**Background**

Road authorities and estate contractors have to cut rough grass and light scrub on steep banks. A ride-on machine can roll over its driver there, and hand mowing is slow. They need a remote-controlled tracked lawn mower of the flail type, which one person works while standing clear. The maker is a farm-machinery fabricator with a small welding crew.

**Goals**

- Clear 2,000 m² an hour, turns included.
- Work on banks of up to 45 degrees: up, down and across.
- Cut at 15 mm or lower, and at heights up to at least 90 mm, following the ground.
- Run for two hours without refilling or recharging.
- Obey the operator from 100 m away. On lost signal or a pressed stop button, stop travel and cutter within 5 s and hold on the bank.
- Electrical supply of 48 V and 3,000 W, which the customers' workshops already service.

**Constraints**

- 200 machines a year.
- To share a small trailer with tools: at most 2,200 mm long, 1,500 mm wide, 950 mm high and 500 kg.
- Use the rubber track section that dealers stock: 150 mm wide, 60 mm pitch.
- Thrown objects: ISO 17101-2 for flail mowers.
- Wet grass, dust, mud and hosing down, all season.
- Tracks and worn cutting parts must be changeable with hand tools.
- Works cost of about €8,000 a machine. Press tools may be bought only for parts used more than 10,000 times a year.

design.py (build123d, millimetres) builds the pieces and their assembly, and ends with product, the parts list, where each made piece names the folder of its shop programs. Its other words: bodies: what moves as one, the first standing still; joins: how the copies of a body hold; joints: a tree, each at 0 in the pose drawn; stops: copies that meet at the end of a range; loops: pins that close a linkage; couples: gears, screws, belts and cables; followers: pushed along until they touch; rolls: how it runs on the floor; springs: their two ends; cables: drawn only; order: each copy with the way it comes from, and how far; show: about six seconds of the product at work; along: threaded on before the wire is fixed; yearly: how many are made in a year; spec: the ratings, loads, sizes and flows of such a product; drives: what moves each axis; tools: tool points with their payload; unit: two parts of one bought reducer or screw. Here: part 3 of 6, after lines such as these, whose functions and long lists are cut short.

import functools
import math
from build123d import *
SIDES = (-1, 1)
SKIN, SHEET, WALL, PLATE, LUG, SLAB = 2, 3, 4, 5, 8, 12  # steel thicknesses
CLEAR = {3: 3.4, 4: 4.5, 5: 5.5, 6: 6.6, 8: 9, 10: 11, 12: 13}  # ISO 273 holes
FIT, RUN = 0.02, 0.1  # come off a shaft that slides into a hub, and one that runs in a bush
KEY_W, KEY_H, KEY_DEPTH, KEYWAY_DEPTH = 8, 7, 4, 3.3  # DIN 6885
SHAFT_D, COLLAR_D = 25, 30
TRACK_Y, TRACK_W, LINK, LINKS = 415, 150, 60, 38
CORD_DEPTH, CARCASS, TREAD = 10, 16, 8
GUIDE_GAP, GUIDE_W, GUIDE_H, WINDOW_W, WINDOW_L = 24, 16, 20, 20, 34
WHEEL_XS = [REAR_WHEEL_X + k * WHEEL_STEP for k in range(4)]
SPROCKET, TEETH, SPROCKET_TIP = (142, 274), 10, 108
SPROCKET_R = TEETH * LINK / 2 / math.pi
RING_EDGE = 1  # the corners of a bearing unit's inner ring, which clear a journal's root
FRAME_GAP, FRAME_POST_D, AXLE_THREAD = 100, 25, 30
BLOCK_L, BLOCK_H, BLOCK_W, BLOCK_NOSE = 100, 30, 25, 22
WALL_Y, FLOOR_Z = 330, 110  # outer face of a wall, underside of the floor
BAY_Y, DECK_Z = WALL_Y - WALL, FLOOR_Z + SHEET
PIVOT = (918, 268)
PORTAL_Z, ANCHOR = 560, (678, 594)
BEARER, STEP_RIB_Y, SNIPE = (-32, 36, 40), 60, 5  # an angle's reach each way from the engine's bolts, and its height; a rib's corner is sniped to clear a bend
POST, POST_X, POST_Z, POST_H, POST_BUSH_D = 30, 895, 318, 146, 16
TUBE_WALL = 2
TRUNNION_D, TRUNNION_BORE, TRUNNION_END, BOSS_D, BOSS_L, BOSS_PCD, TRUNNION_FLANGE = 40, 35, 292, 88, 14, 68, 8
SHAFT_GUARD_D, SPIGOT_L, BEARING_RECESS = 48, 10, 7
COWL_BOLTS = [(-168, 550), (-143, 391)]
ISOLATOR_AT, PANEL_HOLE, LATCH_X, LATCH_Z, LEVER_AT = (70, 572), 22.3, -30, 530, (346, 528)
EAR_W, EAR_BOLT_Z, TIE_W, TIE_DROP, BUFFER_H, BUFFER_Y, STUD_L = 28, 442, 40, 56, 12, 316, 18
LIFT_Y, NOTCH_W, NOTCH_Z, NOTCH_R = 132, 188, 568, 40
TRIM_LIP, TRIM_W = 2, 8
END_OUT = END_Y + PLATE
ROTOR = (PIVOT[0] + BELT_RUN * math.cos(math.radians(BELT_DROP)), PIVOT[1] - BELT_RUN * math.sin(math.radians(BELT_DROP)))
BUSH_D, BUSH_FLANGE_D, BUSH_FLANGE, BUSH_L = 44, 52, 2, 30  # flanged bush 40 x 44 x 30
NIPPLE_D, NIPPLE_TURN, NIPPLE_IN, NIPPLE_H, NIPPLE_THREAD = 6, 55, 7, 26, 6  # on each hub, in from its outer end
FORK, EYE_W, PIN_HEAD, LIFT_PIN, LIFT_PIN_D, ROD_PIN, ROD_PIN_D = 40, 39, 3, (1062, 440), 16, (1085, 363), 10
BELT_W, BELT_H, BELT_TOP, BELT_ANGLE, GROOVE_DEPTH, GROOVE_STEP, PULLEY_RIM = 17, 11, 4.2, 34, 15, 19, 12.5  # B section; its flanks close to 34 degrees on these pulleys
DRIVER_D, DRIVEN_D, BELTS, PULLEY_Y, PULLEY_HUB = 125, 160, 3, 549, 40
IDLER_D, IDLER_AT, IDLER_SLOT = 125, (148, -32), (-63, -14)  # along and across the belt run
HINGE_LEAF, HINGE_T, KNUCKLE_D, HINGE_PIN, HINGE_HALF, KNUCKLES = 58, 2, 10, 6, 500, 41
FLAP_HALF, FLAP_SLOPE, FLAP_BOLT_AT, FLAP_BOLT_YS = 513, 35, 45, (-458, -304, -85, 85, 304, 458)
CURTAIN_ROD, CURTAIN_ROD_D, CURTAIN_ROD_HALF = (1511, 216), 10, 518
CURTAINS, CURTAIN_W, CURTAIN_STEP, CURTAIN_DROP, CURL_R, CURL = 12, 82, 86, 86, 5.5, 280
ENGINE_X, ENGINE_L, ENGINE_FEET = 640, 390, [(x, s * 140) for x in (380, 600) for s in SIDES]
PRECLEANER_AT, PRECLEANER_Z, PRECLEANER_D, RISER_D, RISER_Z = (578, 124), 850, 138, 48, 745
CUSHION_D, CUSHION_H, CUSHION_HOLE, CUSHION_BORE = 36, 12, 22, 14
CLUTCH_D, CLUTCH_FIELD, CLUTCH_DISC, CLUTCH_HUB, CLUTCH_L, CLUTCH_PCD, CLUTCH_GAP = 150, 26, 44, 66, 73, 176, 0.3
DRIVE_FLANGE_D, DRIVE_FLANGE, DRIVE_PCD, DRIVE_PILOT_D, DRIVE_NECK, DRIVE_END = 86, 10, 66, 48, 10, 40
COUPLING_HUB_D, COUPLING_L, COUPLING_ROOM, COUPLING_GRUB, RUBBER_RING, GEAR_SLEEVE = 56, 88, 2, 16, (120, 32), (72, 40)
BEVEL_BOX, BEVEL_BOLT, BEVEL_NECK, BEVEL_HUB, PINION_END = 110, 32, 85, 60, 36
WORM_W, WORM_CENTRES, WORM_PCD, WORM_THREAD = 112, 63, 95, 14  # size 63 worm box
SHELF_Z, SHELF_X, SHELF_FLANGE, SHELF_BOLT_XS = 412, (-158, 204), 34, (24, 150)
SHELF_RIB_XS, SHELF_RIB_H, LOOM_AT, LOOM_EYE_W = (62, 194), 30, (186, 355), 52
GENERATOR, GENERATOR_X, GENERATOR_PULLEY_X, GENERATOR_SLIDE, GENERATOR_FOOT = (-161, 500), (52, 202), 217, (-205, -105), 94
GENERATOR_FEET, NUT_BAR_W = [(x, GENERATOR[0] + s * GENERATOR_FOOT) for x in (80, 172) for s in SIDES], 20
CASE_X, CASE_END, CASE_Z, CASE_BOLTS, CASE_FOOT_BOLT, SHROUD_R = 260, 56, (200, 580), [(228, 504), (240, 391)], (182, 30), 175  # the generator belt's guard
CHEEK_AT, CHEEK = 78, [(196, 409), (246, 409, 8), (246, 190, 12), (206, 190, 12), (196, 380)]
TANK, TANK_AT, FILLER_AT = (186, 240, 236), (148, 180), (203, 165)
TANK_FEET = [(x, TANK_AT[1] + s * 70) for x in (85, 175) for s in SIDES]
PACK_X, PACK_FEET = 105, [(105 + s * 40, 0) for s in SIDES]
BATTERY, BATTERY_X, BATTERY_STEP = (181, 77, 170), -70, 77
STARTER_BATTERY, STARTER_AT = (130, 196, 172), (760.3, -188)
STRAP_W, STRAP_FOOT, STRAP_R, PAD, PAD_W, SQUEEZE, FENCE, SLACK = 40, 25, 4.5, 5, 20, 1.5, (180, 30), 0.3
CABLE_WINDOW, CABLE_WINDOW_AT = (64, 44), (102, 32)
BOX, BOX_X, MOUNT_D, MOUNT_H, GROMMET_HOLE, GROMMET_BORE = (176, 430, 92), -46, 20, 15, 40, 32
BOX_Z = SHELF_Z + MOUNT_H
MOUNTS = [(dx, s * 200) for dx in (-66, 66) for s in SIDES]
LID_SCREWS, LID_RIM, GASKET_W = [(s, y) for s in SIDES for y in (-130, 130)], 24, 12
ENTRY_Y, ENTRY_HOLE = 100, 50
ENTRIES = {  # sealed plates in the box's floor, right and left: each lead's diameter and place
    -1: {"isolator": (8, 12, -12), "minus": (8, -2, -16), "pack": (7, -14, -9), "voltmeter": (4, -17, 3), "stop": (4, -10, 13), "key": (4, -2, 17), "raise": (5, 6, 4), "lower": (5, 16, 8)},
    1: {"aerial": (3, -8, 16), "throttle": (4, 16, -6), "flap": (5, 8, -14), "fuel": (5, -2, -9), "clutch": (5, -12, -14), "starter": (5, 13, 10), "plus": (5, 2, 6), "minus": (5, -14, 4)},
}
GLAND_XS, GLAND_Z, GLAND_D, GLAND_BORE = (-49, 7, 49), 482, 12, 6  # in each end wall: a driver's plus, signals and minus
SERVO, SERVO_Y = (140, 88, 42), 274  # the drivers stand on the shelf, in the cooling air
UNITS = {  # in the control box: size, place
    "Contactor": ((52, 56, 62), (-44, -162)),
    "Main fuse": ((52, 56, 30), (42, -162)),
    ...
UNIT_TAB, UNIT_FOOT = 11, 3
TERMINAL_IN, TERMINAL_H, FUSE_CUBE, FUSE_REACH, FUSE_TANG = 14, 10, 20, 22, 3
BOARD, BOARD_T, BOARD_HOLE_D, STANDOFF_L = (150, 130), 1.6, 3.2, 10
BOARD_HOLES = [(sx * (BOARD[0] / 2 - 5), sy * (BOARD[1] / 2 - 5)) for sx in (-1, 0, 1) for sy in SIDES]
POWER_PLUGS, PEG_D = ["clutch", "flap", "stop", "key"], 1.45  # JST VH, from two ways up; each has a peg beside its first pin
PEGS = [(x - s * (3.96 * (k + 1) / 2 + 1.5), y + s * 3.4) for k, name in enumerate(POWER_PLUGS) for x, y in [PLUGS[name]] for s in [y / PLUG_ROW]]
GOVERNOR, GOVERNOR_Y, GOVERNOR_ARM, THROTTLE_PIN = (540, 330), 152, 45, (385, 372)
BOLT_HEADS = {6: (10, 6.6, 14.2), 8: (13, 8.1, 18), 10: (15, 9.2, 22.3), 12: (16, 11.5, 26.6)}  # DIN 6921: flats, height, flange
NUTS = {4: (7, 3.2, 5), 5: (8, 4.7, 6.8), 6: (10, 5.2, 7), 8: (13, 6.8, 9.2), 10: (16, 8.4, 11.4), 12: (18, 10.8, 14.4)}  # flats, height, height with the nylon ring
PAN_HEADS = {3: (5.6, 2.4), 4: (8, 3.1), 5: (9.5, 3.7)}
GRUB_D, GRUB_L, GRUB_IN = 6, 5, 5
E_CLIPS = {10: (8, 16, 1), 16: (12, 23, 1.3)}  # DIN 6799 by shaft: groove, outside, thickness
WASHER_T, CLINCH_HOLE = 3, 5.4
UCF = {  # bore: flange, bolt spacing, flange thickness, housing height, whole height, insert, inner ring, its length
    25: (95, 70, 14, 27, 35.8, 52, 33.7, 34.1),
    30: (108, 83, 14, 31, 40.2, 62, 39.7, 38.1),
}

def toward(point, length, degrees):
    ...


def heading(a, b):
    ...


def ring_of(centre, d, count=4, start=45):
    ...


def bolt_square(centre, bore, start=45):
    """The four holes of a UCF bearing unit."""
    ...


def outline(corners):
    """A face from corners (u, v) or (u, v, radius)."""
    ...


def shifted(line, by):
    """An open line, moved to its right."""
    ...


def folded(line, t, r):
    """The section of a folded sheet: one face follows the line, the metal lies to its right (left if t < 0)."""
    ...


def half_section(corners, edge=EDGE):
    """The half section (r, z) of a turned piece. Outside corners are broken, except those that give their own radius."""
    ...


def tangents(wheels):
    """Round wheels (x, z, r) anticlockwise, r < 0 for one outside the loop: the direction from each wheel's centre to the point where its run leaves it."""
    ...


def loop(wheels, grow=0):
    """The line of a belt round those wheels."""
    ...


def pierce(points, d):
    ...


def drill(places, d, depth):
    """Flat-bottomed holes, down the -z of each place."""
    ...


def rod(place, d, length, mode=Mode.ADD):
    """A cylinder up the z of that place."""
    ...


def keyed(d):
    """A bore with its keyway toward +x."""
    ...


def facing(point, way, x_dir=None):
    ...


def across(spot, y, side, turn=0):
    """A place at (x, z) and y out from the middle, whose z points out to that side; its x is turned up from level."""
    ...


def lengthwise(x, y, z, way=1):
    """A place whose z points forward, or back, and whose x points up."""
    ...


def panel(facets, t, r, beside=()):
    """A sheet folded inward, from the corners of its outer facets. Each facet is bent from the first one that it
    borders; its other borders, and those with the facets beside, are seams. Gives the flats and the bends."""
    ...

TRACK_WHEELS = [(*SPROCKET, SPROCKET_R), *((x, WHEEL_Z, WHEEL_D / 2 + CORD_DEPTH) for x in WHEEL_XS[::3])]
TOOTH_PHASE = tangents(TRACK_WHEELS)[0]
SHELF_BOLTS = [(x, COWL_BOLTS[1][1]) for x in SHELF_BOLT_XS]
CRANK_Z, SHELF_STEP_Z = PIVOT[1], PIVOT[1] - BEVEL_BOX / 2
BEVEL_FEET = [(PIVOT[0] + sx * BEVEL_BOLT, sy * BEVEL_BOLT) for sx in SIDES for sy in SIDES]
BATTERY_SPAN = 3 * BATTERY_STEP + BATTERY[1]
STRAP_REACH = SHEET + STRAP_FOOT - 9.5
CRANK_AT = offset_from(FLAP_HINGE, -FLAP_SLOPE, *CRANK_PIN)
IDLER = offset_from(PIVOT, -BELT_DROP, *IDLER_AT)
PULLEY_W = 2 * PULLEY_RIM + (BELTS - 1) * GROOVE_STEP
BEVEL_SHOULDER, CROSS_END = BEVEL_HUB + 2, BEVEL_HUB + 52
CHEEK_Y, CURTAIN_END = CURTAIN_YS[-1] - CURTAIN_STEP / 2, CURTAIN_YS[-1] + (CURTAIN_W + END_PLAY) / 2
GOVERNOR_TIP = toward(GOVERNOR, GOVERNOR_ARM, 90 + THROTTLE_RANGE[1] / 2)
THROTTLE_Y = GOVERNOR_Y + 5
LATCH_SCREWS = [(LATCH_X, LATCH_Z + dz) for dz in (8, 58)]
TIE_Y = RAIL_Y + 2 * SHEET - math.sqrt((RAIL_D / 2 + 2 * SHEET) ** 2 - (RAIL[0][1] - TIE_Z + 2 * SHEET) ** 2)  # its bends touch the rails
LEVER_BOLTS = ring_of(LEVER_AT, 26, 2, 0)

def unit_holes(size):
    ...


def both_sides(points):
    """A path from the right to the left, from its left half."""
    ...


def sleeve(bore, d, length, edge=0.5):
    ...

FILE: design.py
def make_curtain_rod():
    (groove, _, t), r, seat = E_CLIPS[CURTAIN_ROD_D], CURTAIN_ROD_D / 2, CURTAIN_END + 0.2
    end = [(r, seat), (groove / 2, seat), (groove / 2, seat + t + 0.1), (r, seat + t + 0.1), (r, CURTAIN_ROD_HALF), (0, CURTAIN_ROD_HALF)]
    with BuildPart() as made:
        revolve(half_section(end + [(q, -z) for q, z in end[::-1]], 0.6))
    return made.part


def make_curtain_plate():
    """Hangs from its curled eye, about the rod's axis."""
    with BuildPart() as plate:
        with BuildSketch(Plane.XZ):
            Circle(CURL_R + SKIN)
            Circle(CURL_R, mode=Mode.SUBTRACT)
            add(outline([(0, 0), toward((0, 0), 20, CURL), (20, -20), (20, 0)]), mode=Mode.SUBTRACT)
            with Locations((CURL_R, 0)):
                Rectangle(SKIN, CURTAIN_DROP, align=(Align.MIN, Align.MAX))
        extrude(amount=CURTAIN_W / 2, both=True)
        fillet(plate.edges().filter_by(Axis.X).group_by(Axis.Z)[0], 4)
    return plate.part


# ---------------------------------------------------------------- shelf, straps and control box


def make_shelf():
    low = SHELF_Z - SHELF_FLANGE
    with BuildPart() as shelf:
        with BuildSketch(Plane.YZ.offset(SHELF_X[0])):
            add(folded([(-BAY_Y, low), (-BAY_Y, SHELF_Z), (BAY_Y, SHELF_Z), (BAY_Y, low)], SHEET, SHEET))
        extrude(amount=SHELF_X[1] - SHELF_X[0])
        with BuildSketch(Plane.XY.offset(SHELF_Z)):
            with Locations((BOX_X, 0)):  # the cables come up through this window
                RectangleRounded(96, 2 * ENTRY_Y + 90, 20)
            with Locations(CABLE_WINDOW_AT):
                RectangleRounded(*CABLE_WINDOW, 12)
            with Locations(*((x, y - GENERATOR[0] + sum(GENERATOR_SLIDE) / 2) for x, y in GENERATOR_FEET)):  # the generator slides here to free or tighten its belt
                SlotOverall(GENERATOR_SLIDE[1] - GENERATOR_SLIDE[0] + CLEAR[8], CLEAR[8], rotation=90)
        extrude(amount=-SHEET, mode=Mode.SUBTRACT)
        drill([(*p, SHELF_Z) for p in TANK_FEET + [CASE_FOOT_BOLT]], CLEAR[8], SHEET)
        drill([(*p, SHELF_Z) for p in SERVO_SCREWS], CLEAR[4], SHEET)
        drill([(BOX_X + dx, y, SHELF_Z) for dx, y in MOUNTS], CLEAR[6], SHEET)
        drill([across(p, BAY_Y, s) for p in COWL_BOLTS[1:] + SHELF_BOLTS for s in SIDES], CLEAR[8], SHEET)
    return shelf.part


def make_shelf_rib():
    """Two carry the generator and its belt's pull."""
    half = BAY_Y - SHEET
    side = [(half - SNIPE, 0), (half, -SNIPE), (half, -SHELF_RIB_H)]
    with BuildPart() as rib:
        with BuildSketch(Plane.YZ):
            add(outline(side + [(-y, z) for y, z in side[::-1]]))
        extrude(amount=WALL / 2, both=True)
    return rib.part


def make_nut_bar():
    """Slides under the shelf with the generator, whose bolts are then worked from above."""
    with BuildPart() as bar:
        with BuildSketch():
            RectangleRounded(NUT_BAR_W, 2 * GENERATOR_FOOT + NUT_BAR_W, 4)
            pierce([(0, s * GENERATOR_FOOT) for s in SIDES], 8)
        extrude(amount=-LUG)
    return bar.part


def make_generator_guard():
    """Shuts the belt in from the front, from above and at both ends; it fits round the engine's shroud, and lifts straight off."""
    (low, top), rear, clear = CASE_Z, SHELF_X[1] + SKIN, SHROUD_R + 6
    upper = [(CASE_X, -BAY_Y, top), (CASE_X, CASE_END, top)]
    lower = [(CASE_X, -BAY_Y, low), (CASE_X, CASE_END, CRANK_Z + clear)]
    facets = [
        [*upper, lower[1], (CASE_X, 0, CRANK_Z), (CASE_X, -clear, CRANK_Z), (CASE_X, -clear, low), lower[0]],
        [*upper, (rear, CASE_END, top), (rear, -BAY_Y, top)],
        [upper[0], lower[0], (CASE_X - 30, -BAY_Y, low), (rear, -BAY_Y, SHELF_Z), (rear, -BAY_Y, top)],
        [upper[1], lower[1], (rear, *lower[1][1:]), (rear, CASE_END, top)],
    ]
    with BuildPart() as guard:
        add(panel(facets, SKIN, SKIN))
        with BuildSketch(Plane.YZ.offset(CASE_X)):
            with Locations((0, CRANK_Z)):
                Circle(clear)
                Rectangle(2 * CASE_END, clear, align=(Align.MIN, Align.MIN))
        extrude(amount=-3 * SKIN, mode=Mode.SUBTRACT)
        drill([across(p, BAY_Y, -1) for p in CASE_BOLTS], CLEAR[8], SKIN)
    return guard.part


def make_generator_shield():
    """The guard's back, with a foot on the shelf. The generator covers the notch that its shaft moves in."""
    face, (x, y) = SHELF_X[1] + SKIN, CASE_FOOT_BOLT
    with BuildPart() as shield:
        with BuildSketch(Plane.XZ.offset(-CASE_END)):
            add(folded([(x - 14, SHELF_Z), (face, SHELF_Z), (face, CASE_Z[1])], -SKIN, SKIN))
        extrude(amount=CASE_END + BAY_Y)
        with BuildSketch(Plane.YZ.offset(face)):
            with Locations((2 * y - CASE_END, SHELF_Z)):
                Rectangle(2 * BAY_Y, 6 * SKIN, align=(Align.MAX, Align.CENTER))
            with Locations(((GENERATOR_SLIDE[0] + GENERATOR[0]) / 2, SHELF_Z)):
                RectangleRounded(GENERATOR[0] - GENERATOR_SLIDE[0] + COLLAR_D + 6, 2 * (GENERATOR[1] - SHELF_Z) + COLLAR_D + 6, COLLAR_D / 2)
        extrude(amount=x - 14 - face, mode=Mode.SUBTRACT)
        drill([(x, y, SHELF_Z + SKIN)], CLEAR[8], SKIN)
    return shield.part


def make_pulley_cheek():
    """Hangs on the shelf's front rib, and shuts the crankshaft's pulley off from the left."""
    with BuildPart() as cheek:
        with BuildSketch(Plane.XZ):
            add(outline(CHEEK))
        extrude(amount=SHEET / 2, both=True)
    return cheek.part


def make_loom_eye():
    """Hangs on the front rib, and carries the engine's leads in a grommet."""
    r, top = LOOM_EYE_W / 2, SHELF_Z - SHELF_RIB_H / 2 - LOOM_AT[1]
    with BuildPart() as eye:
        with BuildSketch():
            add(outline([(top, -r), (top, r), (-r, r, 20), (-r, -r, 20)]))
            pierce([(0, 0)], GROMMET_HOLE)
        extrude(amount=SKIN)
    return eye.part


def strap_path(span, height):
    """The centre line of a flat bar over the batteries."""
    y = span / 2 + SLACK + SHEET / 2
    return both_sides([(0, y + STRAP_FOOT + SHEET / 2, SHEET / 2), (0, y, SHEET / 2), (0, y, height + PAD - SQUEEZE + SHEET / 2)])


BATTERY_STRAP, STARTER_STRAP = strap_path(BATTERY_SPAN, BATTERY[2]), strap_path(*STARTER_BATTERY[1:])


def strap(path, span):
    with BuildPart() as made:
        with BuildSketch(Plane.YZ):
            add(folded(shifted([p[1:] for p in path], SHEET / 2), -SHEET, STRAP_R - SHEET / 2))
        extrude(amount=STRAP_W / 2, both=True)
        drill([(0, s * (span / 2 + STRAP_REACH), SHEET) for s in SIDES], CLEAR[8], SHEET)
    return made.part


def make_battery_strap():
    return strap(BATTERY_STRAP, BATTERY_SPAN)


def make_starter_strap():
    return strap(STARTER_STRAP, STARTER_BATTERY[1])


def make_battery_fence():
    """Welded along its outer foot only, so that the battery sits flat against it."""
    with BuildPart() as fence:
        with BuildSketch(Plane.YZ):
            add(outline([(-FENCE[0] / 2, 0), (FENCE[0] / 2, 0), (FENCE[0] / 2, FENCE[1], 8), (-FENCE[0] / 2, FENCE[1], 8)]))
        extrude(amount=SHEET / 2, both=True)
    return fence.part


def pad(span):
    with BuildPart() as made:
        with BuildSketch():
            RectangleRounded(PAD_W, span - 12, 4)
        extrude(amount=PAD)
    return made.part


def make_battery_pad():
    return pad(BATTERY_SPAN)


def make_starter_pad():
    return pad(STARTER_BATTERY[1])


def tray(length, width, rise):
    corners = [(sx * length / 2, sy * width / 2, 0) for sx, sy in ((-1, -1), (1, -1), (1, 1), (-1, 1))]
    return panel([corners, *([a, b, (*b[:2], rise), (*a[:2], rise)] for a, b in zip(corners, corners[1:] + corners[:1]))], SKIN, SKIN)


LID_Z, LID_SCREW_Z, LID_GAP = BOX[2] + PAD - SQUEEZE + SKIN, BOX[2] - 10, 0.2
UNIT_SCREWS = [(dx + u, y + v) for size, (dx, y) in UNITS.values() for u, v in unit_holes(size)]
SERVO_SCREWS = [(BOX_X + u, s * SERVO_Y) for s in SIDES for u, _ in unit_holes(SERVO)]


def make_control_box():
    with BuildPart() as box:
        add(tray(*BOX))
        drill([(0, s * ENTRY_Y, SKIN) for s in SIDES], ENTRY_HOLE, SKIN)
        drill([across((dx, GLAND_Z - BOX_Z), BOX[1] / 2, s) for s in SIDES for dx in GLAND_XS], GLAND_D + 0.3, SKIN)
        drill([(*p, SKIN) for p in MOUNTS], CLEAR[6], SKIN)
        drill([(*p, SKIN) for p in UNIT_SCREWS], CLEAR[4], SKIN)
        drill([(*p, SKIN) for p in BOARD_HOLES], 4.2, SKIN)
        drill([lengthwise(s * BOX[0] / 2, y, LID_SCREW_Z, s) for s, y in LID_SCREWS], CLINCH_HOLE, SKIN)
    return box.part


def make_box_lid():
    """Its screws hold it down on the gasket."""
    grow = 2 * (SKIN + LID_GAP)
    with BuildPart() as lid:
        add(tray(BOX[0] + grow, BOX[1] + grow, -LID_RIM))
        drill([lengthwise(s * (BOX[0] + grow) / 2, y, LID_SCREW_Z - LID_Z, s) for s, y in LID_SCREWS], CLEAR[4], SKIN)
    return lid.part


def make_lid_gasket():
    with BuildPart() as gasket:
        with BuildSketch():
            RectangleRounded(*BOX[:2], 2)
            RectangleRounded(BOX[0] - 2 * GASKET_W, BOX[1] - 2 * GASKET_W, 6, mode=Mode.SUBTRACT)
        extrude(amount=PAD)
    return gasket.part


def make_control_board():
    with BuildPart() as board:
        with BuildSketch():
            Rectangle(*BOARD)
            pierce(BOARD_HOLES, BOARD_HOLE_D)
            pierce(PEGS, PEG_D)
        extrude(amount=BOARD_T)
    return board.part


# ---------------------------------------------------------------- bought: fasteners and bearings


@functools.cache
def make_bolt(d, length):
    flats, height, flange = BOLT_HEADS[d]
    with BuildPart() as bolt:
        revolve(half_section([(0, -length), (d / 2 - 0.6, -length), (d / 2, 0.6 - length), (d / 2, 0), (flange / 2, 0), (flange / 2, 0.15 * d), (flats / 2 - 0.2, 0.3 * d), (0, 0.3 * d)], 0))
        with BuildSketch():
            RegularPolygon(flats / 2, 6, major_radius=False)
        extrude(amount=height)
    return bolt.part


def make_hex_screw(d, length):
    with BuildPart() as screw:
        rod(Pos(0, 0, -length), d, length)
        with BuildSketch():
            RegularPolygon(NUTS[d][0] / 2, 6, major_radius=False)
        extrude(amount={10: 6.4, 12: 7.5}[d])
    return screw.part


def make_clinch_nut():
    with BuildPart() as nut:
        revolve(half_section([(2, -0.9), (CLINCH_HOLE / 2, -0.9), (CLINCH_HOLE / 2, 0), (3.95, 0), (3.95, 2), (2, 2)], 0))
    return nut.part


@functools.cache
def make_nut(d, nylon=True):
    flats, height, whole = NUTS[d]
    with BuildPart() as nut:
        with BuildSketch():
            RegularPolygon(flats / 2, 6, major_radius=False)
        extrude(amount=height)
        if nylon:
            with Locations((0, 0, (height + whole) / 2)):
                Cone(0.47 * flats, 0.4 * flats, whole - height)
        drill([(0, 0, whole)], d, whole)
    return nut.part


@functools.cache
def make_pan_screw(d, length):
    head, height = PAN_HEADS[d]
    with BuildPart() as screw:
        revolve(half_section([(0, -length), (d / 2 - 0.4, -length), (d / 2, 0.4 - length), (d / 2, 0), (head / 2, 0), (head / 2, 0.45 * height), (0.3 * head, height), (0, height)], 0))
    return screw.part


def ring(bore, d, length):
    with BuildPart() as made:
        with BuildSketch():
            Circle(d / 2)
            Circle(bore / 2, mode=Mode.SUBTRACT)
        extrude(amount=length)
    return made.part


def make_e_clip(shaft):
    groove, outside, t = E_CLIPS[shaft]
    with BuildPart() as clip:
        with BuildSketch():
            Circle(outside / 2)
            Circle(groove / 2, mode=Mode.SUBTRACT)
            Rectangle(outside, 0.82 * groove, align=(Align.MIN, Align.CENTER), mode=Mode.SUBTRACT)
        extrude(amount=t)
    return clip.part


def make_key(length):
    with BuildPart() as key:
        with BuildSketch(Plane.YZ):
            SlotOverall(length, KEY_W, rotation=90)
        extrude(amount=KEY_H)
    return key.part


def make_shoulder_screw():
    with BuildPart() as screw:
        revolve(half_section([(0, -19.5), (2.5, -19.5), (2.5, -10), (3, -10), (3, 0), (5, 0), (5, 4.5), (0, 4.5)], 0))
        with BuildSketch(Plane.XY.offset(4.5)):
            RegularPolygon(1.5, 6, major_radius=False)
        extrude(amount=-2.5, mode=Mode.SUBTRACT)
    return screw.part


def make_bearing_housing(bore):
    side, _, flange, height, _, insert, inner, _ = UCF[bore]
    with BuildPart() as housing:
        with BuildSketch():
            RectangleRounded(side, side, 12.5)
            pierce(bolt_square((0, 0), bore), 12)
        extrude(amount=flange)
        with Locations((0, 0, (flange + height) / 2)):
            Cone(insert / 2 + 8, insert / 2 + 5, height - flange)
        rod(facing((0, 0, flange + 6), (0, 1, 0)), 6, insert / 2 + 15)  # grease nipple
        drill([(0, 0, height)], inner + 0.1, height)
        drill([(0, 0, height)], insert - 6, 3)
        drill([(0, 0, BEARING_RECESS)], insert, BEARING_RECESS)
    return housing.part


def grub_places(bore):
    """On the wide inner ring of a bearing unit, with z outward: where its two grub screws end."""
    return [facing((*toward((0, 0), bore / 2 + GRUB_L, turn), UCF[bore][7] - GRUB_IN), (*toward((0, 0), 1, turn), 0)) for turn in (120, 240)]


def make_bearing_ring(bore):
    with BuildPart() as inner:
        add(sleeve(bore, *UCF[bore][6:], RING_EDGE))
        drill(grub_places(bore), GRUB_D, GRUB_L + 1)
    return inner.part


def make_grub_screw(length):
    with BuildPart() as screw:
        revolve(half_section([(0, -length), (2, -length), (GRUB_D / 2, 1 - length), (GRUB_D / 2, 0), (0, 0)], 0))
        with BuildSketch():
            RegularPolygon(1.5, 6, major_radius=False)
        extrude(amount=-2, mode=Mode.SUBTRACT)
    return screw.part


def make_pivot_bush():
    with BuildPart() as bush:
        revolve(half_section([(TRUNNION_D / 2 + 0.02, BUSH_FLANGE - BUSH_L), (BUSH_D / 2 + FIT, BUSH_FLANGE - BUSH_L), (BUSH_D / 2 + FIT, 0), (BUSH_FLANGE_D / 2, 0), (BUSH_FLANGE_D / 2, BUSH_FLANGE), (TRUNNION_D / 2 + 0.02, BUSH_FLANGE)], 0.5))
        drill([lengthwise(BUSH_D, 0, -NIPPLE_IN)], 4, BUSH_D)
    return bush.part


def make_grease_nipple():
    r, neck = NIPPLE_D / 2, NIPPLE_H - 8
    with BuildPart() as nipple:
        revolve(half_section([(1, -NIPPLE_THREAD), (r, -NIPPLE_THREAD), (r, neck), (2.2, neck + 2), (3.25, neck + 4.5), (2.2, NIPPLE_H), (1, NIPPLE_H)], 0))
        with BuildSketch(Plane.XY.offset(neck)):
            RegularPolygon(3.5, 6, major_radius=False)
            Circle(1, mode=Mode.SUBTRACT)
        extrude(amount=-neck)
    return nipple.part


def make_tube_plug(d):
    bore = d / 2 - TUBE_WALL
    ribs = [p for z in (-14, -10, -6) for p in ((bore - 1, z), (bore + 0.4, z + 2), (bore + 0.4, z + 3), (bore - 1, z + 3))]
    with BuildPart() as plug:
        revolve(half_section([(0, -14), *ribs, (bore - 1, 0), (d / 2, 0), (d / 2, 2), (d / 2 - 3, 4), (0, 4)], 0))
    return plug.part


def make_rubber_mount():
    with BuildPart() as mount:
        rod(Location(), MOUNT_D, MOUNT_H)
        rod(Pos(0, 0, -STUD_L), 6, MOUNT_H + 2 * STUD_L)
    return mount.part


def make_engine_mount():
    """One half of a mount; the two halves' spigots meet in the floor."""
    spigot = (SHEET + WALL) / 2
    with BuildPart() as mount:
        revolve(half_section([(CUSHION_BORE / 2, -spigot), (CUSHION_HOLE / 2, -spigot), (CUSHION_HOLE / 2, 0), (CUSHION_D / 2, 0), (CUSHION_D / 2, CUSHION_H), (CUSHION_BORE / 2, CUSHION_H)]))
    return mount.part


def make_buffer_stud():
    with BuildPart() as stud:
        rod(Location(), MOUNT_D, SKIN)
        rod(Pos(0, 0, -STUD_L), 6, STUD_L)
    return stud.part


def make_rubber_buffer():
    """Bonded to its stud's plate."""
    with BuildPart() as buffer:
        rod(Pos(0, 0, SKIN), MOUNT_D, BUFFER_H - SKIN)
    return buffer.part


def make_grommet():
    r, hole = GROMMET_BORE / 2, GROMMET_HOLE / 2
    with BuildPart() as grommet:
        revolve(half_section([(r, -3), (hole, -3), (hole + 2, -1), (hole + 2, 0), (hole, 0), (hole, SKIN), (hole + 3, SKIN), (hole + 3, SKIN + 3), (r, SKIN + 3)]))
    return grommet.part


def make_entry_plate(side):
    """Snaps into the box's floor, and is pierced for each lead, which it grips."""
    hole = ENTRY_HOLE / 2
    with BuildPart() as plate:
        revolve(half_section([(0, -3), (hole, -3), (hole + 2, -1), (hole + 2, 0), (hole, 0), (hole, SKIN), (hole + 3, SKIN), (hole + 3, SKIN + 3), (0, SKIN + 3)]))
        for d, *spot in ENTRIES[side].values():
            drill([(*spot, SKIN + 3)], d, SKIN + 6)
    return plate.part


def make_cable_gland():
    with BuildPart() as gland:
        rod(Pos(0, 0, -8), GLAND_D, 8)
        with BuildSketch():
            RegularPolygon(7.5, 6, major_radius=False)
        extrude(amount=12)
        with Locations((0, 0, 15)):
            Cone(7.2, 5, 6)
        drill([(0, 0, 18)], GLAND_BORE, 26)
    return gland.part


def make_edge_trim(corners, start=None):
    """A rubber channel on the rim of an opening, about the sheet's outer face."""
    opening = outline(corners)
    outer, inner = (Face(opening.outer_wire().offset_2d(by)) for by in (TRIM_W - TRIM_LIP, -TRIM_LIP))
    with BuildPart() as trim:
        with BuildSketch(Plane.XY.offset(TRIM_LIP)):
            add(outer)
            add(inner, mode=Mode.SUBTRACT)
        extrude(amount=-SKIN - 2 * TRIM_LIP)
        with BuildSketch():
            add(outer)
            add(opening, mode=Mode.SUBTRACT)
        extrude(amount=-SKIN, mode=Mode.SUBTRACT)
        if start:
            split(bisect_by=Plane(origin=(0, start, 0), z_dir=(0, 1, 0)))
    return trim.part


def make_hinge_leaf(moving):
    """One leaf of the continuous hinge, about its pin, which the fixed leaf holds. The leaf runs along y."""
    r, step, way = KNUCKLE_D / 2, 2 * HINGE_HALF / KNUCKLES, 1 if moving else -1
    own = [(0, (k + 0.5) * step - HINGE_HALF, 0) for k in range(KNUCKLES) if k % 2 == moving]
    with BuildPart() as leaf:
        with Locations((way * (HINGE_LEAF + r + 0.5) / 2, 0, HINGE_T / 2 - r)):
            Box(HINGE_LEAF - r - 0.5, 2 * HINGE_HALF, HINGE_T)
        with BuildSketch(*(Plane.XZ.offset(-y) for _, y, _ in own)):
            Circle(r)
            with Locations((way * r, HINGE_T / 2 - r)):
                Rectangle(2 * r, HINGE_T)
        extrude(amount=step / 2 - 0.25, both=True)
        rod(facing((0, -HINGE_HALF + 0.25, 0), (0, 1, 0)), HINGE_PIN + 0.2 * moving, 2 * HINGE_HALF - 0.5, Mode.SUBTRACT if moving else Mode.ADD)
        if moving:
            drill([(FLAP_BOLT_AT, y, 0) for y in FLAP_BOLT_YS], CLEAR[8], r)
    return leaf.part


# ---------------------------------------------------------------- bought: tracks, belts and drives


def track_links():
    """Places on the cord line, half a link apart, from the first sprocket tooth on: x along the track, z outward."""
    line, start = loop(TRACK_WHEELS), toward(SPROCKET, SPROCKET_R, TOOTH_PHASE)
    first = line.param_at_point(start)
    way = math.copysign(1, line.tangent_at(first).dot(Vector(*toward((0, 0), 1, TOOTH_PHASE + 90))))
    spots = [(line.position_at(u), line.tangent_at(u) * way) for k in range(2 * LINKS) for u in [(first + way * k / (2 * LINKS)) % 1]]
    return [facing((p.X, 0, p.Y), (t.Y, 0, -t.X), (t.X, 0, t.Y)) for p, t in spots]

def make_track():
    back, links = CARCASS - CORD_DEPTH, track_links()
    with BuildPart() as tread:
        with BuildSketch(Plane.XZ.offset(-TRACK_W / 2)):
            add(outline([(-19, back - 5), (19, back - 5), (11, back + TREAD), (-11, back + TREAD)]))
        extrude(amount=(TRACK_W - WINDOW_W) / 2 - 2)
    with BuildPart() as guide:
        with BuildSketch(Plane.XZ.offset(-GUIDE_GAP / 2)):
            add(outline([(-13, 3 - CORD_DEPTH), (13, 3 - CORD_DEPTH), (6, -CORD_DEPTH - GUIDE_H), (-6, -CORD_DEPTH - GUIDE_H)]))
        extrude(amount=-GUIDE_W)
    with BuildPart() as track:
        with BuildSketch(Plane.XZ):
            add(Face(loop(TRACK_WHEELS, back)))
            add(Face(loop(TRACK_WHEELS, -CORD_DEPTH)), mode=Mode.SUBTRACT)
        extrude(amount=TRACK_W / 2, both=True)
        with Locations(*links[::2]):  # the sprocket's teeth reach between the steel cores
            Box(WINDOW_L, WINDOW_W, 2 * CARCASS, mode=Mode.SUBTRACT)
        with Locations(*(at * Rot(0, 0, 180 * k) for k, at in enumerate(links))):
            add(tread.part)
        with Locations(*(at * Rot(0, 0, turn) for at in links[1::2] for turn in (0, 180))):
            add(guide.part)
        split(bisect_by=Plane.XY)  # the tread is pressed flat on the ground
    return track.part


def make_v_belt(wheels):
    line, narrow = loop(wheels), BELT_W / 2 - BELT_H * math.tan(math.radians(BELT_ANGLE / 2))
    way = tangents(wheels)[0]
    with BuildPart() as belt:
        with BuildSketch(Plane(origin=toward(wheels[0], wheels[0][2], way), x_dir=toward((0, 0), 1, way), z_dir=toward((0, 0), 1, way + 90))):
            add(outline([(BELT_TOP, -BELT_W / 2), (BELT_TOP, BELT_W / 2), (BELT_TOP - BELT_H, narrow), (BELT_TOP - BELT_H, -narrow)]))
        sweep(path=line)
    return belt.part


ROTOR_BELT = [(*PIVOT, DRIVER_D / 2), (*IDLER, -IDLER_D / 2 - BELT_TOP), (*ROTOR, DRIVEN_D / 2)]
GENERATOR_BELT = [(0, CRANK_Z, DRIVER_D / 2), (*GENERATOR, DRIVER_D / 2)]
IDLER_SLEEVE, GEAR_D, GEAR_W = 54, 92, 16


def make_idler_wheel():
    """Pressed steel on two ball bearings."""
    r, hub, web = IDLER_D / 2, (14, END_OUT + BLOCK_W + IDLER_SLEEVE - PULLEY_Y - 1), PULLEY_W / 2
    half = lambda z_hub, z_web, z_rim: [(10.05, z_hub), (24, z_hub), (24, z_web), (r - 3, z_web), (r - 3, z_rim), (r, z_rim)]
    with BuildPart() as wheel:
        revolve(half_section(half(hub[0], web - 2, 0.5) + half(hub[1], web + 2, PULLEY_W - 0.5)[::-1]))
    return wheel.part


def make_worm_box():
    with BuildPart() as box:
        with BuildSketch(Plane.XZ):
            add(outline([(-72, -72, 16), (72, -72, 16), (72, 102, 16), (-72, 102, 16)]))
        extrude(amount=WORM_W / 2 - 4.5, both=True)
        rod(facing((0, -WORM_W / 2, 0), (0, 1, 0)), 112, WORM_W)
        rod(lengthwise(-72, 0, WORM_CENTRES, -1), 70, 14)
        rod(lengthwise(-86, 0, WORM_CENTRES, -1), 104, 9)
        with Locations(*((0, y, 102) for y in range(-36, 37, 12))):  # cooling ribs
            Box(110, 6, 12, mode=Mode.SUBTRACT)
        drill([across((0, 0), WORM_W / 2, 1)], 40.1, WORM_W)
        drill([across((0, 0), GEAR_W / 2 + 0.05, 1)], GEAR_D + 2, GEAR_W + 0.1)
        drill([across(p, WORM_W / 2, s) for p in ring_of((0, 0), WORM_PCD) for s in SIDES], 8, WORM_THREAD)
    return box.part


def make_track_motor():
    """Servo motor, brake and encoder, about the worm wheel's axis."""
    with BuildPart() as motor:
        rod(lengthwise(-95, 0, WORM_CENTRES, -1), 100, 150)
        rod(lengthwise(-245, 0, WORM_CENTRES, -1), 92, 42)
        rod(lengthwise(-287, 0, WORM_CENTRES, -1), 72, 22)
        with Locations((-215, 0, WORM_CENTRES)):  # plugs, on both flanks
            Box(50, 104, 26)
    return motor.part


def make_keyed_sleeve(d, length):
    """A hollow shaft or a coupling, about its middle."""
    with BuildPart() as made:
        with BuildSketch():
            Circle(d / 2)
            add(keyed(SHAFT_D), mode=Mode.SUBTRACT)
        extrude(amount=length / 2, both=True)
    return made.part


def make_worm_wheel():
    """The hollow shaft with its wheel; the teeth are not drawn."""
    with BuildPart() as wheel:
        add(make_keyed_sleeve(40, WORM_W))
        with Locations((0, 0, -GEAR_W / 2)):
            add(ring(38, GEAR_D, GEAR_W))
    return wheel.part


COUPLING_GRUBS = [facing((0, SHAFT_D / 2 + COUPLING_GRUB, s * (COUPLING_L / 2 - 14)), (0, 1, 0)) for s in SIDES]


def make_coupling(d, width):
    """Two hubs, and the rubber ring or toothed sleeve that joins them."""
    with BuildPart() as coupling:
        add(make_keyed_sleeve(COUPLING_HUB_D, COUPLING_L))
        with Locations((0, 0, -width / 2)):
            add(ring(COUPLING_HUB_D - 2, d, width))
        drill(COUPLING_GRUBS, GRUB_D, COUPLING_GRUB + 1)
    return coupling.part


def keyed_end(place, length):
    """A unit's 25 mm shaft end with its key."""
    rod(place, SHAFT_D - FIT, length)
    with Locations(place * Pos(SHAFT_D / 2 - KEY_DEPTH, 0, length / 2)):
        add(make_key(length - 6))


BEVEL_SEAT = 37  # the wheel's middle, beside the pinion


def make_bevel_box():
    with BuildPart() as box:
        Box(BEVEL_BOX, BEVEL_BOX, BEVEL_BOX)
        fillet(box.edges().filter_by(Axis.Y), 8)
        rod(facing((0, 1 - BEVEL_HUB, 0), (0, 1, 0)), 84, 2 * BEVEL_HUB - 2)
        rod(lengthwise(0, 0, 0, -1), 76, BEVEL_NECK)
        drill([across((0, 0), BEVEL_HUB, -1)], 40.1, BEVEL_HUB + 50.05)
        drill([across((0, 0), BEVEL_SEAT + GEAR_W / 2 + 0.05, -1)], GEAR_D + 2, GEAR_W + 0.1)
        drill([lengthwise(-BEVEL_NECK, 0, 0, -1)], COLLAR_D + 0.1, BEVEL_NECK)
        drill([lengthwise(-50.05, 0, 0, -1)], 57, 20.1)
        drill([facing((x - PIVOT[0], y, -BEVEL_BOX / 2), (0, 0, -1)) for x, y in BEVEL_FEET], 10, 22)
    return box.part


def make_bevel_pinion():
    """About the box's middle; z runs out along its neck."""
    with BuildPart() as pinion:
        rod(Pos(0, 0, 20.5), COLLAR_D, BEVEL_NECK + 6 - 20.5)
        rod(Pos(0, 0, 30), 56, 20)
        keyed_end(Pos(0, 0, BEVEL_NECK + 6), PINION_END)
    return pinion.part


def make_bevel_wheel():
    """About the box's middle; z runs out along its output."""
    with BuildPart() as wheel:
        rod(Pos(0, 0, -50), 40, BEVEL_SHOULDER + 50)
        rod(Pos(0, 0, BEVEL_SEAT - GEAR_W / 2), GEAR_D, GEAR_W)
        keyed_end(Pos(0, 0, BEVEL_SHOULDER), DRIVE_END)
    return wheel.part


ARMATURE_BACK = CLUTCH_DISC + 8


def make_clutch_field():
    """The coil, and on three posts the brake ring that leaf springs draw the armature against when the coil is off."""
    brake, posts = ARMATURE_BACK + CLUTCH_GAP, CLUTCH_PCD - 8
    with BuildPart() as field:
        revolve(half_section([(20.05, 0), (CLUTCH_PCD / 2 + 12, 0), (CLUTCH_PCD / 2 + 12, 5), (CLUTCH_D / 2 - 2, 5), (CLUTCH_D / 2 - 2, CLUTCH_FIELD), (20.05, CLUTCH_FIELD)]))
        drill([(*p, 5) for p in ring_of((0, 0), CLUTCH_PCD)], CLEAR[8], 5)
        for p in ring_of((0, 0), posts, 3, 0):
            rod(Pos(*p, 5), 12, brake - 5)
        with BuildSketch(Plane.XY.offset(brake)):
            Circle(CLUTCH_D / 2)
            with PolarLocations(posts / 4, 3):
                SlotCenterToCenter(posts / 2, 20)
            Circle(DRIVE_FLANGE_D / 2 + 5, mode=Mode.SUBTRACT)
        extrude(amount=4)
    return field.part


def make_clutch_rotor():
    """Clamped against the crankshaft's shoulder; its nose carries the armature's bearing."""
    face = CLUTCH_FIELD + CLUTCH_GAP
    with BuildPart() as rotor:
        revolve(half_section([(SHAFT_D / 2, 1), (20, 1), (20, face), (CLUTCH_D / 2, face), (CLUTCH_D / 2, CLUTCH_DISC), (20, CLUTCH_DISC), (20, CLUTCH_HUB - 4), (23, CLUTCH_HUB - 4), (23, CLUTCH_HUB), (SHAFT_D / 2, CLUTCH_HUB)]))
        extrude(keyed(SHAFT_D), amount=CLUTCH_L, mode=Mode.SUBTRACT)
    return rotor.part


def make_clutch_armature():
    hub, pilot, lip = DRIVE_FLANGE_D / 2, DRIVE_PILOT_D / 2, CLUTCH_HUB - 4.1
    with BuildPart() as armature:
        revolve(half_section([(20.05, CLUTCH_DISC), (CLUTCH_D / 2, CLUTCH_DISC), (CLUTCH_D / 2, ARMATURE_BACK), (hub, ARMATURE_BACK), (hub, CLUTCH_L), (pilot, CLUTCH_L), (pilot, lip), (20.05, lip)]))
        drill([(*p, CLUTCH_L) for p in ring_of((0, 0), DRIVE_PCD)], 8, 18)
    return armature.part


# The engine's pieces are drawn about the middle of its output face.
BARREL, FOOT_DROP, CASE_Y = (-215, 10), CRANK_Z - DECK_Z - WALL - CUSHION_H, 135
HEAD_TOP, FLYWHEEL = 352, (-360, 190, 32)
DECOMPRESSOR = [(-58, 0, 0), (-46, 0, 0), (-48, 14, 6), (-78, 30, 3), (-81, 23, 3), (-58, 10, 4)]  # from the middle of the cover's top


def on_engine(x, *rest):
    return (x - ENGINE_X, *rest[:-1], rest[-1] - CRANK_Z)


def make_engine_block():
    with BuildPart() as block:
        with BuildSketch(Plane.YZ):  # crankcase
            add(outline([(-125, -130, 20), (CASE_Y, -130, 20), (CASE_Y, 140, 20), (-125, 140, 50)]))
        extrude(amount=-300)
        with Locations((-150, 0, 12 - FOOT_DROP)):
            Box(270, 324, 24)
        with BuildSketch(Plane.YZ.offset(-300)):  # flywheel and fan shroud
            Circle(SHROUD_R)
            Rectangle(400, 2 * (FOOT_DROP - 8) + 100, mode=Mode.INTERSECT)
            with Locations((0, -FOOT_DROP - 42)):
                Rectangle(400, 100, mode=Mode.SUBTRACT)
        extrude(amount=300 - ENGINE_L)
        with BuildSketch(Plane.XY.offset(140)):  # cylinder and head
            with Locations(BARREL):
                RectangleRounded(150, 150, 30)
        extrude(amount=HEAD_TOP - 140)
        with BuildSketch(*(Plane.XY.offset(z) for z in range(160, 300, 15))):  # cooling fins
            with Locations(BARREL):
                RectangleRounded(168, 172, 30)
        extrude(amount=5)
        rod(lengthwise(-300, -152, 20), 80, 170)  # starter, with its solenoid
        rod(lengthwise(-300, -165, 74), 46, 100)
        rod(across(on_engine(*GOVERNOR), CASE_Y, 1), 28, GOVERNOR_Y - 6 - CASE_Y)
        rod(across(on_engine(*THROTTLE_PIN), CASE_Y, 1), 14, GOVERNOR_Y - CASE_Y)
        rod(across((-60, 0), CASE_Y, 1), 32, 40)  # fuel stop solenoid
        drill([across(on_engine(*GOVERNOR), GOVERNOR_Y, 1)], 10.1, 30)
        drill([across(on_engine(*THROTTLE_PIN), GOVERNOR_Y, 1)], 5, 13)
        drill([lengthwise(0, 0, 0)], COLLAR_D + 0.1, ENGINE_L)
        drill([lengthwise(FLYWHEEL[0] + FLYWHEEL[2] + 0.05, 0, 0)], FLYWHEEL[1] + 4, FLYWHEEL[2] + 0.1)
        drill([lengthwise(0, *p) for p in ring_of((0, 0), CLUTCH_PCD)], 8, 18)
        drill([facing((x - ENGINE_X, y, -FOOT_DROP), (0, 0, -1)) for x, y in ENGINE_FEET], 10, 20)
    return block.part


def make_rocker_cover():
    with BuildPart() as cover:
        with BuildSketch(Plane.XY.offset(HEAD_TOP)):
            with Locations(BARREL):
                RectangleRounded(146, 140, 28)
        extrude(amount=52, taper=8)
        fillet(cover.edges().group_by(Axis.Z)[-1], 8)
        for dx, dy, d, height in ((-35, 0, 18, 60), (35, 0, 18, 60), (0, 36, 30, 68)):  # two bolts and the breather
            rod(Pos(BARREL[0] + dx, BARREL[1] + dy, HEAD_TOP), d, height)
        with Locations(*((BARREL[0], BARREL[1] + dy, HEAD_TOP + 52) for dy in (-44, -30, -16))):  # ribs
            Box(96, 5, 8)
    return cover.part


def make_decompressor():
    """The lever on the rocker cover, worked by the hand lever's cable inside it"""
    with BuildPart() as lever:
        with BuildSketch(Plane.XZ.offset(-BARREL[1] - 12)):
            add(outline([(BARREL[0] + dx, HEAD_TOP + 52 + dz, r) for dx, dz, r in DECOMPRESSOR]))
        extrude(amount=6, both=True)
    return lever.part


def make_air_cleaner():
    x, y, riser = on_engine(*PRECLEANER_AT, RISER_Z)
    with BuildPart() as cleaner:
        rod(Pos(x, y, 255), 126, 145)
        fillet(cleaner.edges().filter_by(GeomType.CIRCLE), 12)
        rod(Pos(x, y, 400), RISER_D, riser - 400)
        drill([(x, y, riser)], RISER_D - 4, riser - 300)
        with Locations((BARREL[0] + 75, 35, 325)):  # intake duct
            Box(70, 38, 36, align=(Align.MIN, Align.CENTER, Align.CENTER))
        with Locations((x - 22, y - 52, 325)):
            Box(40, 80, 36)
    return cleaner.part


def make_silencer():
    with BuildPart() as silencer:
        rod(lengthwise(-300, -205, 268), 136, 260)
        fillet(silencer.edges().filter_by(GeomType.CIRCLE), 14)
        rod(across((BARREL[0], 318), 75 - BARREL[1], -1), 34, 140)
        rod(across((-80, 229), 205, -1), 26, 105)  # tail pipe
        drill([across((-80, 229), 310, -1)], 23, 100)
    return silencer.part


def make_crankshaft():
    rear = GENERATOR_PULLEY_X + 2 * PULLEY_RIM - ENGINE_X
    with BuildPart() as shaft:
        rod(lengthwise(rear, 0, 0), COLLAR_D, 1 - rear)
        rod(lengthwise(FLYWHEEL[0], 0, 0), *FLYWHEEL[1:])
        keyed_end(lengthwise(1, 0, 0), CLUTCH_HUB - 2)
        keyed_end(lengthwise(rear, 0, 0, -1), 2 * PULLEY_RIM - 1)
        drill([lengthwise(rear - 2 * PULLEY_RIM + 1, 0, 0, -1), lengthwise(CLUTCH_HUB - 1, 0, 0)], 10, AXLE_THREAD)
    return shaft.part


def make_governor_lever():
    """About its pivot, with the arm along x."""
    with BuildPart() as lever:
        with BuildSketch():
            SlotCenterPoint((GOVERNOR_ARM / 2, 0), (0, 0), 16)
            pierce([(GOVERNOR_ARM, 0)], 5)
        extrude(amount=-6)
        rod(Pos(0, 0, -28), 10, 22)
    return lever.part


def make_precleaner():
    neck, top, r = RISER_D / 2, PRECLEANER_Z - RISER_Z, PRECLEANER_D / 2
    with BuildPart() as cleaner:
        revolve(half_section([(neck, -32), (neck + 4, -32), (neck + 4, -12), (neck + 7, -12), (neck + 7, 22), (r - 12, 26), (r - 6, 34, 4), (r - 6, 74), (r, 74), (r, 82, 3), (40, 92), (36, top - 3, 4), (0, top), (0, 0), (neck, 0)], 0))
        with Locations(*((0, 0, z) for z in (44, 58))):  # beads round the bowl
            add(ring(PRECLEANER_D - 14, PRECLEANER_D - 8, 3))
        with PolarLocations(neck + 7, 8), Locations((0, 0, 6)):  # ribs on the neck
            Box(6, 3, 36)
        with PolarLocations(r - 10, 1, 20), Locations((0, 0, 46)):  # the dust leaves here
            Box(20, 22, 56)
    return cleaner.part


def make_generator():
    (rear, front), drop = GENERATOR_X, GENERATOR[1] - SHELF_Z
    with BuildPart() as generator:
        rod(lengthwise(rear, 0, 0), 160, front - rear)
        fillet(generator.edges().filter_by(GeomType.CIRCLE), 10)
        with Locations((front, 0, -drop)):
            Box(front - rear - 14, 2 * GENERATOR_FOOT + 22, SLAB, align=(Align.MAX, Align.CENTER, Align.MIN))
            Box(front - rear - 14, 128, 48, align=(Align.MAX, Align.CENTER, Align.MIN))
        with Locations((rear + 70, 0, 84)):  # rectifier and regulator
            Box(70, 80, 24)
        drill([lengthwise(front, 0, 0)], COLLAR_D + 0.1, 130)
        drill([lengthwise(GENERATOR_PULLEY_X - 49.95, 0, 0)], 76, 60.1)
        drill([facing((x, y - GENERATOR[0], -drop), (0, 0, -1)) for x, y in GENERATOR_FEET], CLEAR[8], SLAB)
    return generator.part


def make_generator_shaft():
    """About the shoulder that its pulley stands on."""
    with BuildPart() as shaft:
        rod(Pos(0, 0, -140), COLLAR_D, 140)
        rod(Pos(0, 0, -110), 74, 60)
        keyed_end(Location(), 2 * PULLEY_RIM - 1)
        drill([(0, 0, 2 * PULLEY_RIM - 1)], 10, AXLE_THREAD)
    return shaft.part


def make_fuel_tank():
    filler = [a - b for a, b in zip(FILLER_AT, TANK_AT)]
    with BuildPart() as tank:
        Box(*TANK, align=(Align.CENTER, Align.CENTER, Align.MIN))
        fillet(tank.edges(), 14)
        rod(Pos(*filler, TANK[2] - 20), 44, 55)
        rod(Pos(*filler, TANK[2] + 32), 58, 22)
        drill([facing((x - TANK_AT[0], y - TANK_AT[1], 0), (0, 0, -1)) for x, y in TANK_FEET], 8, 16)
    return tank.part


def make_power_pack():
    with BuildPart() as pack:
        Box(112, 70, 126, align=(Align.CENTER, Align.CENTER, Align.MIN))  # valve block and pump
        rod(across((0, 66), 35, -1), 112, 150)  # motor
        rod(across((0, 66), 35, 1), 120, 150)  # oil tank
        for x in (-26, 26):  # valve coils
            rod(Pos(x, -12, 126), 34, 38)
        drill([facing((x - PACK_X, y, 0), (0, 0, -1)) for x, y in PACK_FEET], 10, 22)
    return pack.part


def make_battery(size, terminals):
    with BuildPart() as battery:
        with BuildSketch():
            RectangleRounded(*size[:2], 4)
        extrude(amount=size[2])
        with Locations(*((*p, size[2] + TERMINAL_H / 2) for p in terminals)):
            Box(16, 16, TERMINAL_H)
        drill([(*p, size[2] + TERMINAL_H) for p in terminals], 5, TERMINAL_H)
    return battery.part


def make_terminal_fuse():
    """About the battery's terminal."""
    with BuildPart() as fuse:
        with BuildSketch():
            SlotCenterPoint((FUSE_REACH / 2, 0), (0, 0), 16)
            pierce([(0, 0)], CLEAR[5])
        extrude(amount=FUSE_TANG)
        with Locations((FUSE_REACH, 0, FUSE_CUBE / 2)):
            Box(FUSE_CUBE, FUSE_CUBE, FUSE_CUBE)
    return fuse.part


BATTERY_POLES = [(s * (BATTERY[0] / 2 - TERMINAL_IN), 0) for s in SIDES]
STARTER_POLES = [(TERMINAL_IN - STARTER_BATTERY[0] / 2, s * (STARTER_BATTERY[1] / 2 - 2 * TERMINAL_IN)) for s in SIDES]

RAMS = {  # rear pin, front pin, y, eye, pin hole, eye width, rod, tube, tube's reach, rod's length
    "lift": (ANCHOR, LIFT_PIN, LIFT_Y, 36, LIFT_PIN_D, EYE_W, 20, 42, 262, 245),
    "flap": (ROD_PIN, CRANK_AT, LIFT_Y, 20, ROD_PIN_D, EYE_W, 16, 26, 235, 150),
    "throttle": (THROTTLE_PIN, GOVERNOR_TIP, THROTTLE_Y, 12, 6.2, 9, 8, 20, 112, 100),
}
PORTS = (45, 225)  # along the lift cylinder


def make_ram_case(axis):
    """About its rear pin, lying along x."""
    *_, eye, hole, width, rod_d, tube, reach, _ = RAMS[axis]
    with BuildPart() as case:
        rod(facing((0, -width / 2, 0), (0, 1, 0)), eye, width)
        rod(lengthwise(0, 0, 0), rod_d, eye)
        rod(lengthwise(eye * 0.7 + 2, 0, 0), tube, reach - eye * 0.7 - 2)
        if axis == "lift":
            for x in PORTS:
                rod(facing((x, 0, 0), (0, 1, 0)), 20, 34)
        elif axis == "flap":  # gearbox and motor, in line
            rod(lengthwise(eye * 0.7 + 2, 0, 0), 36, 86)
        else:  # gearbox and motor
            with Locations((eye * 0.7 + 2 + tube / 2, 0, tube * 0.65)):
                Box(tube, tube + 1, 2.35 * tube)
            rod(lengthwise(eye * 0.7 + 2 + tube, 0, 1.2 * tube), tube, 1.8 * tube)
        drill([lengthwise(reach, 0, 0)], rod_d + 0.1, reach - 38)
        drill([across((0, 0), width / 2, 1)], hole, width)
    return case.part


def make_ram_rod(axis):
    """About its front pin."""
    *_, eye, hole, width, rod_d, _, _, length = RAMS[axis]
    with BuildPart() as made:
        rod(facing((0, -width / 2, 0), (0, 1, 0)), eye, width)
        rod(lengthwise(0, 0, 0, -1), rod_d, length)
        drill([across((0, 0), width / 2, 1)], hole, width)
    return made.part


def ram_place(axis, end):
    *pins, y = RAMS[axis][:3]
    return Pos(pins[end][0], y, pins[end][1]) * Rot(0, -heading(*pins), 0)


# ---------------------------------------------------------------- bought: fittings and electrics

LEVER_BASE, LEVER_L, LEVER_ANGLE, HANDLE = 68, 205, 50, (-36, 48)  # the handle's inner end clears the canopy's rail
HOOK_AT = 80  # above the latch's foot


def make_lever_base():
    with BuildPart() as base:
        rod(Location(), 40, 22)
        rod(Location(), 24, LEVER_BASE)
        drill([(0, 0, LEVER_BASE)], 12.1, 30)
        drill([facing((x - LEVER_AT[0], 0, 0), (0, 0, -1)) for x, _ in LEVER_BOLTS], 6, 16)
    return base.part


def make_hand_lever():
    with BuildPart() as lever:
        rod(Pos(0, 0, -28), 12, 28)
        rod(Location(), 30, 12)
        rod(lengthwise(0, 0, 6), 10, LEVER_L)
        rod(Pos(LEVER_L, 0, 6 + HANDLE[0]), 20, HANDLE[1] - HANDLE[0])
    return lever.part


def make_latch():
    """Shut, lying along x, with its wire loop round the catch's hook."""
    with BuildPart() as latch:
        with BuildSketch():
            with Locations((33, 0)):
                RectangleRounded(66, 22, 5)
            pierce([(z - LATCH_Z, 0) for _, z in LATCH_SCREWS], CLEAR[5])
        extrude(amount=2)
        with BuildSketch(Plane.XZ):
            add(outline([(15, 2), (51, 2), (48, 16, 5), (15, 12, 2)]))
        extrude(amount=10, both=True)
        with BuildSketch(Plane.XY.offset(8)):
            with Locations(((HOOK_AT + 37) / 2, 0)):
                RectangleRounded(HOOK_AT - 31, 24, 6)
                RectangleRounded(HOOK_AT - 37, 18, 3, mode=Mode.SUBTRACT)
        extrude(amount=3)
    return latch.part


def make_catch():
    """About the latch's foot."""
    face = TIE_Y - WALL_Y - SKIN
    with BuildPart() as catch:
        with BuildSketch(Plane.XY.offset(face)):
            with Locations((HOOK_AT + 10, 0)):
                RectangleRounded(30, 22, 4)
        extrude(amount=2)
        with Locations((HOOK_AT - 2, 0, face + 5)):
            Box(4, 11, 10)
    return catch.part


DEVICES = {  # what stands outside the panel: (diameter, height) from the panel out
    "Isolator": [(46, 8), (30, 18)],
    "Voltmeter": [(29, 8)],
    "Emergency stop": [(30, 11), (18, 9), (40, 16)],
    "Key switch": [(29, 12), (8, 20)],
    "Aerial": [(30, 12), (12, 28)],
}
DEVICE_D, DEVICE_DEPTH = 22, 36


def make_panel_device(name):
    with BuildPart() as device:
        rod(Pos(0, 0, -DEVICE_DEPTH), DEVICE_D, DEVICE_DEPTH)
        z = 0
        for d, height in DEVICES[name]:
            rod(Pos(0, 0, z), d, height)
            z += height
        fillet(device.edges().group_by(Axis.Z)[-1], 3)
    return device.part


def make_unit(size, fins=False):
    """An electrical unit on its two feet."""
    with BuildPart() as unit:
        with BuildSketch():
            RectangleRounded(size[0] + 2 * UNIT_TAB, size[1], 3)
            pierce(unit_holes(size), CLEAR[4])
        extrude(amount=UNIT_FOOT)
        Box(*size, align=(Align.CENTER, Align.CENTER, Align.MIN))
        if fins:  # beside the sealed terminals
            with Locations(*((x, size[1] / 2, size[2]) for x in range(-63, 64, 9))):
                Box(6, size[1] + 12, 32, mode=Mode.SUBTRACT)
    return unit.part


# ---------------------------------------------------------------- where the fasteners sit

FIXINGS = {}  # piece: [(set, place, how far it travels on its way in)]
WAYS_OUT = {}  # set: the move that brings a fastener from the mouth of its hole to the open
UP, DOWN, FORE, AFT, LEFT, RIGHT = [0, 0, 1], [0, 0, -1], [1, 0, 0], [-1, 0, 0], [0, 1, 0], [0, -1, 0]
HAND = {-1: "right", 1: "left"}


def fix(group, piece, places, travel):
    FIXINGS.setdefault(piece, []).extend((group, at, travel) for at in places)


def bolt(group, d, length, places, grip=None, washer=None):
    """Bolts on places whose z points out of the work: into a tapped hole, or through that grip into a lock nut."""
    if washer:
        fix(group, washer, places, 5)
    fix(group, f"Bolt M{d}x{length}", [at * Pos(0, 0, WASHER_T * bool(washer)) for at in places], length + 1)
    if grip:
        fix(group, f"Lock nut M{d}", [at * Pos(0, 0, -grip) * Rot(180, 0, 0) for at in places], length - grip + 1)


def radial(turn, length=1):
    x, z = toward((0, 0), length, turn)
    return [x, 0, z]


def under(points, z):
    return [facing((*p, z), DOWN) for p in points]


def sloping_back(y, z, degrees):
    """Where a side tube leaves its corner post."""
    a = math.radians(degrees)
    return [facing((POST_X - POST / 2, s * y, z), (-math.cos(a), 0, math.sin(a)), (math.sin(a), 0, math.cos(a))) for s in SIDES]


def seats(piece):
    return [at for _, at, _ in FIXINGS[piece]]


WHEEL_PLACES = [(x, s) for s in SIDES for x in WHEEL_XS]
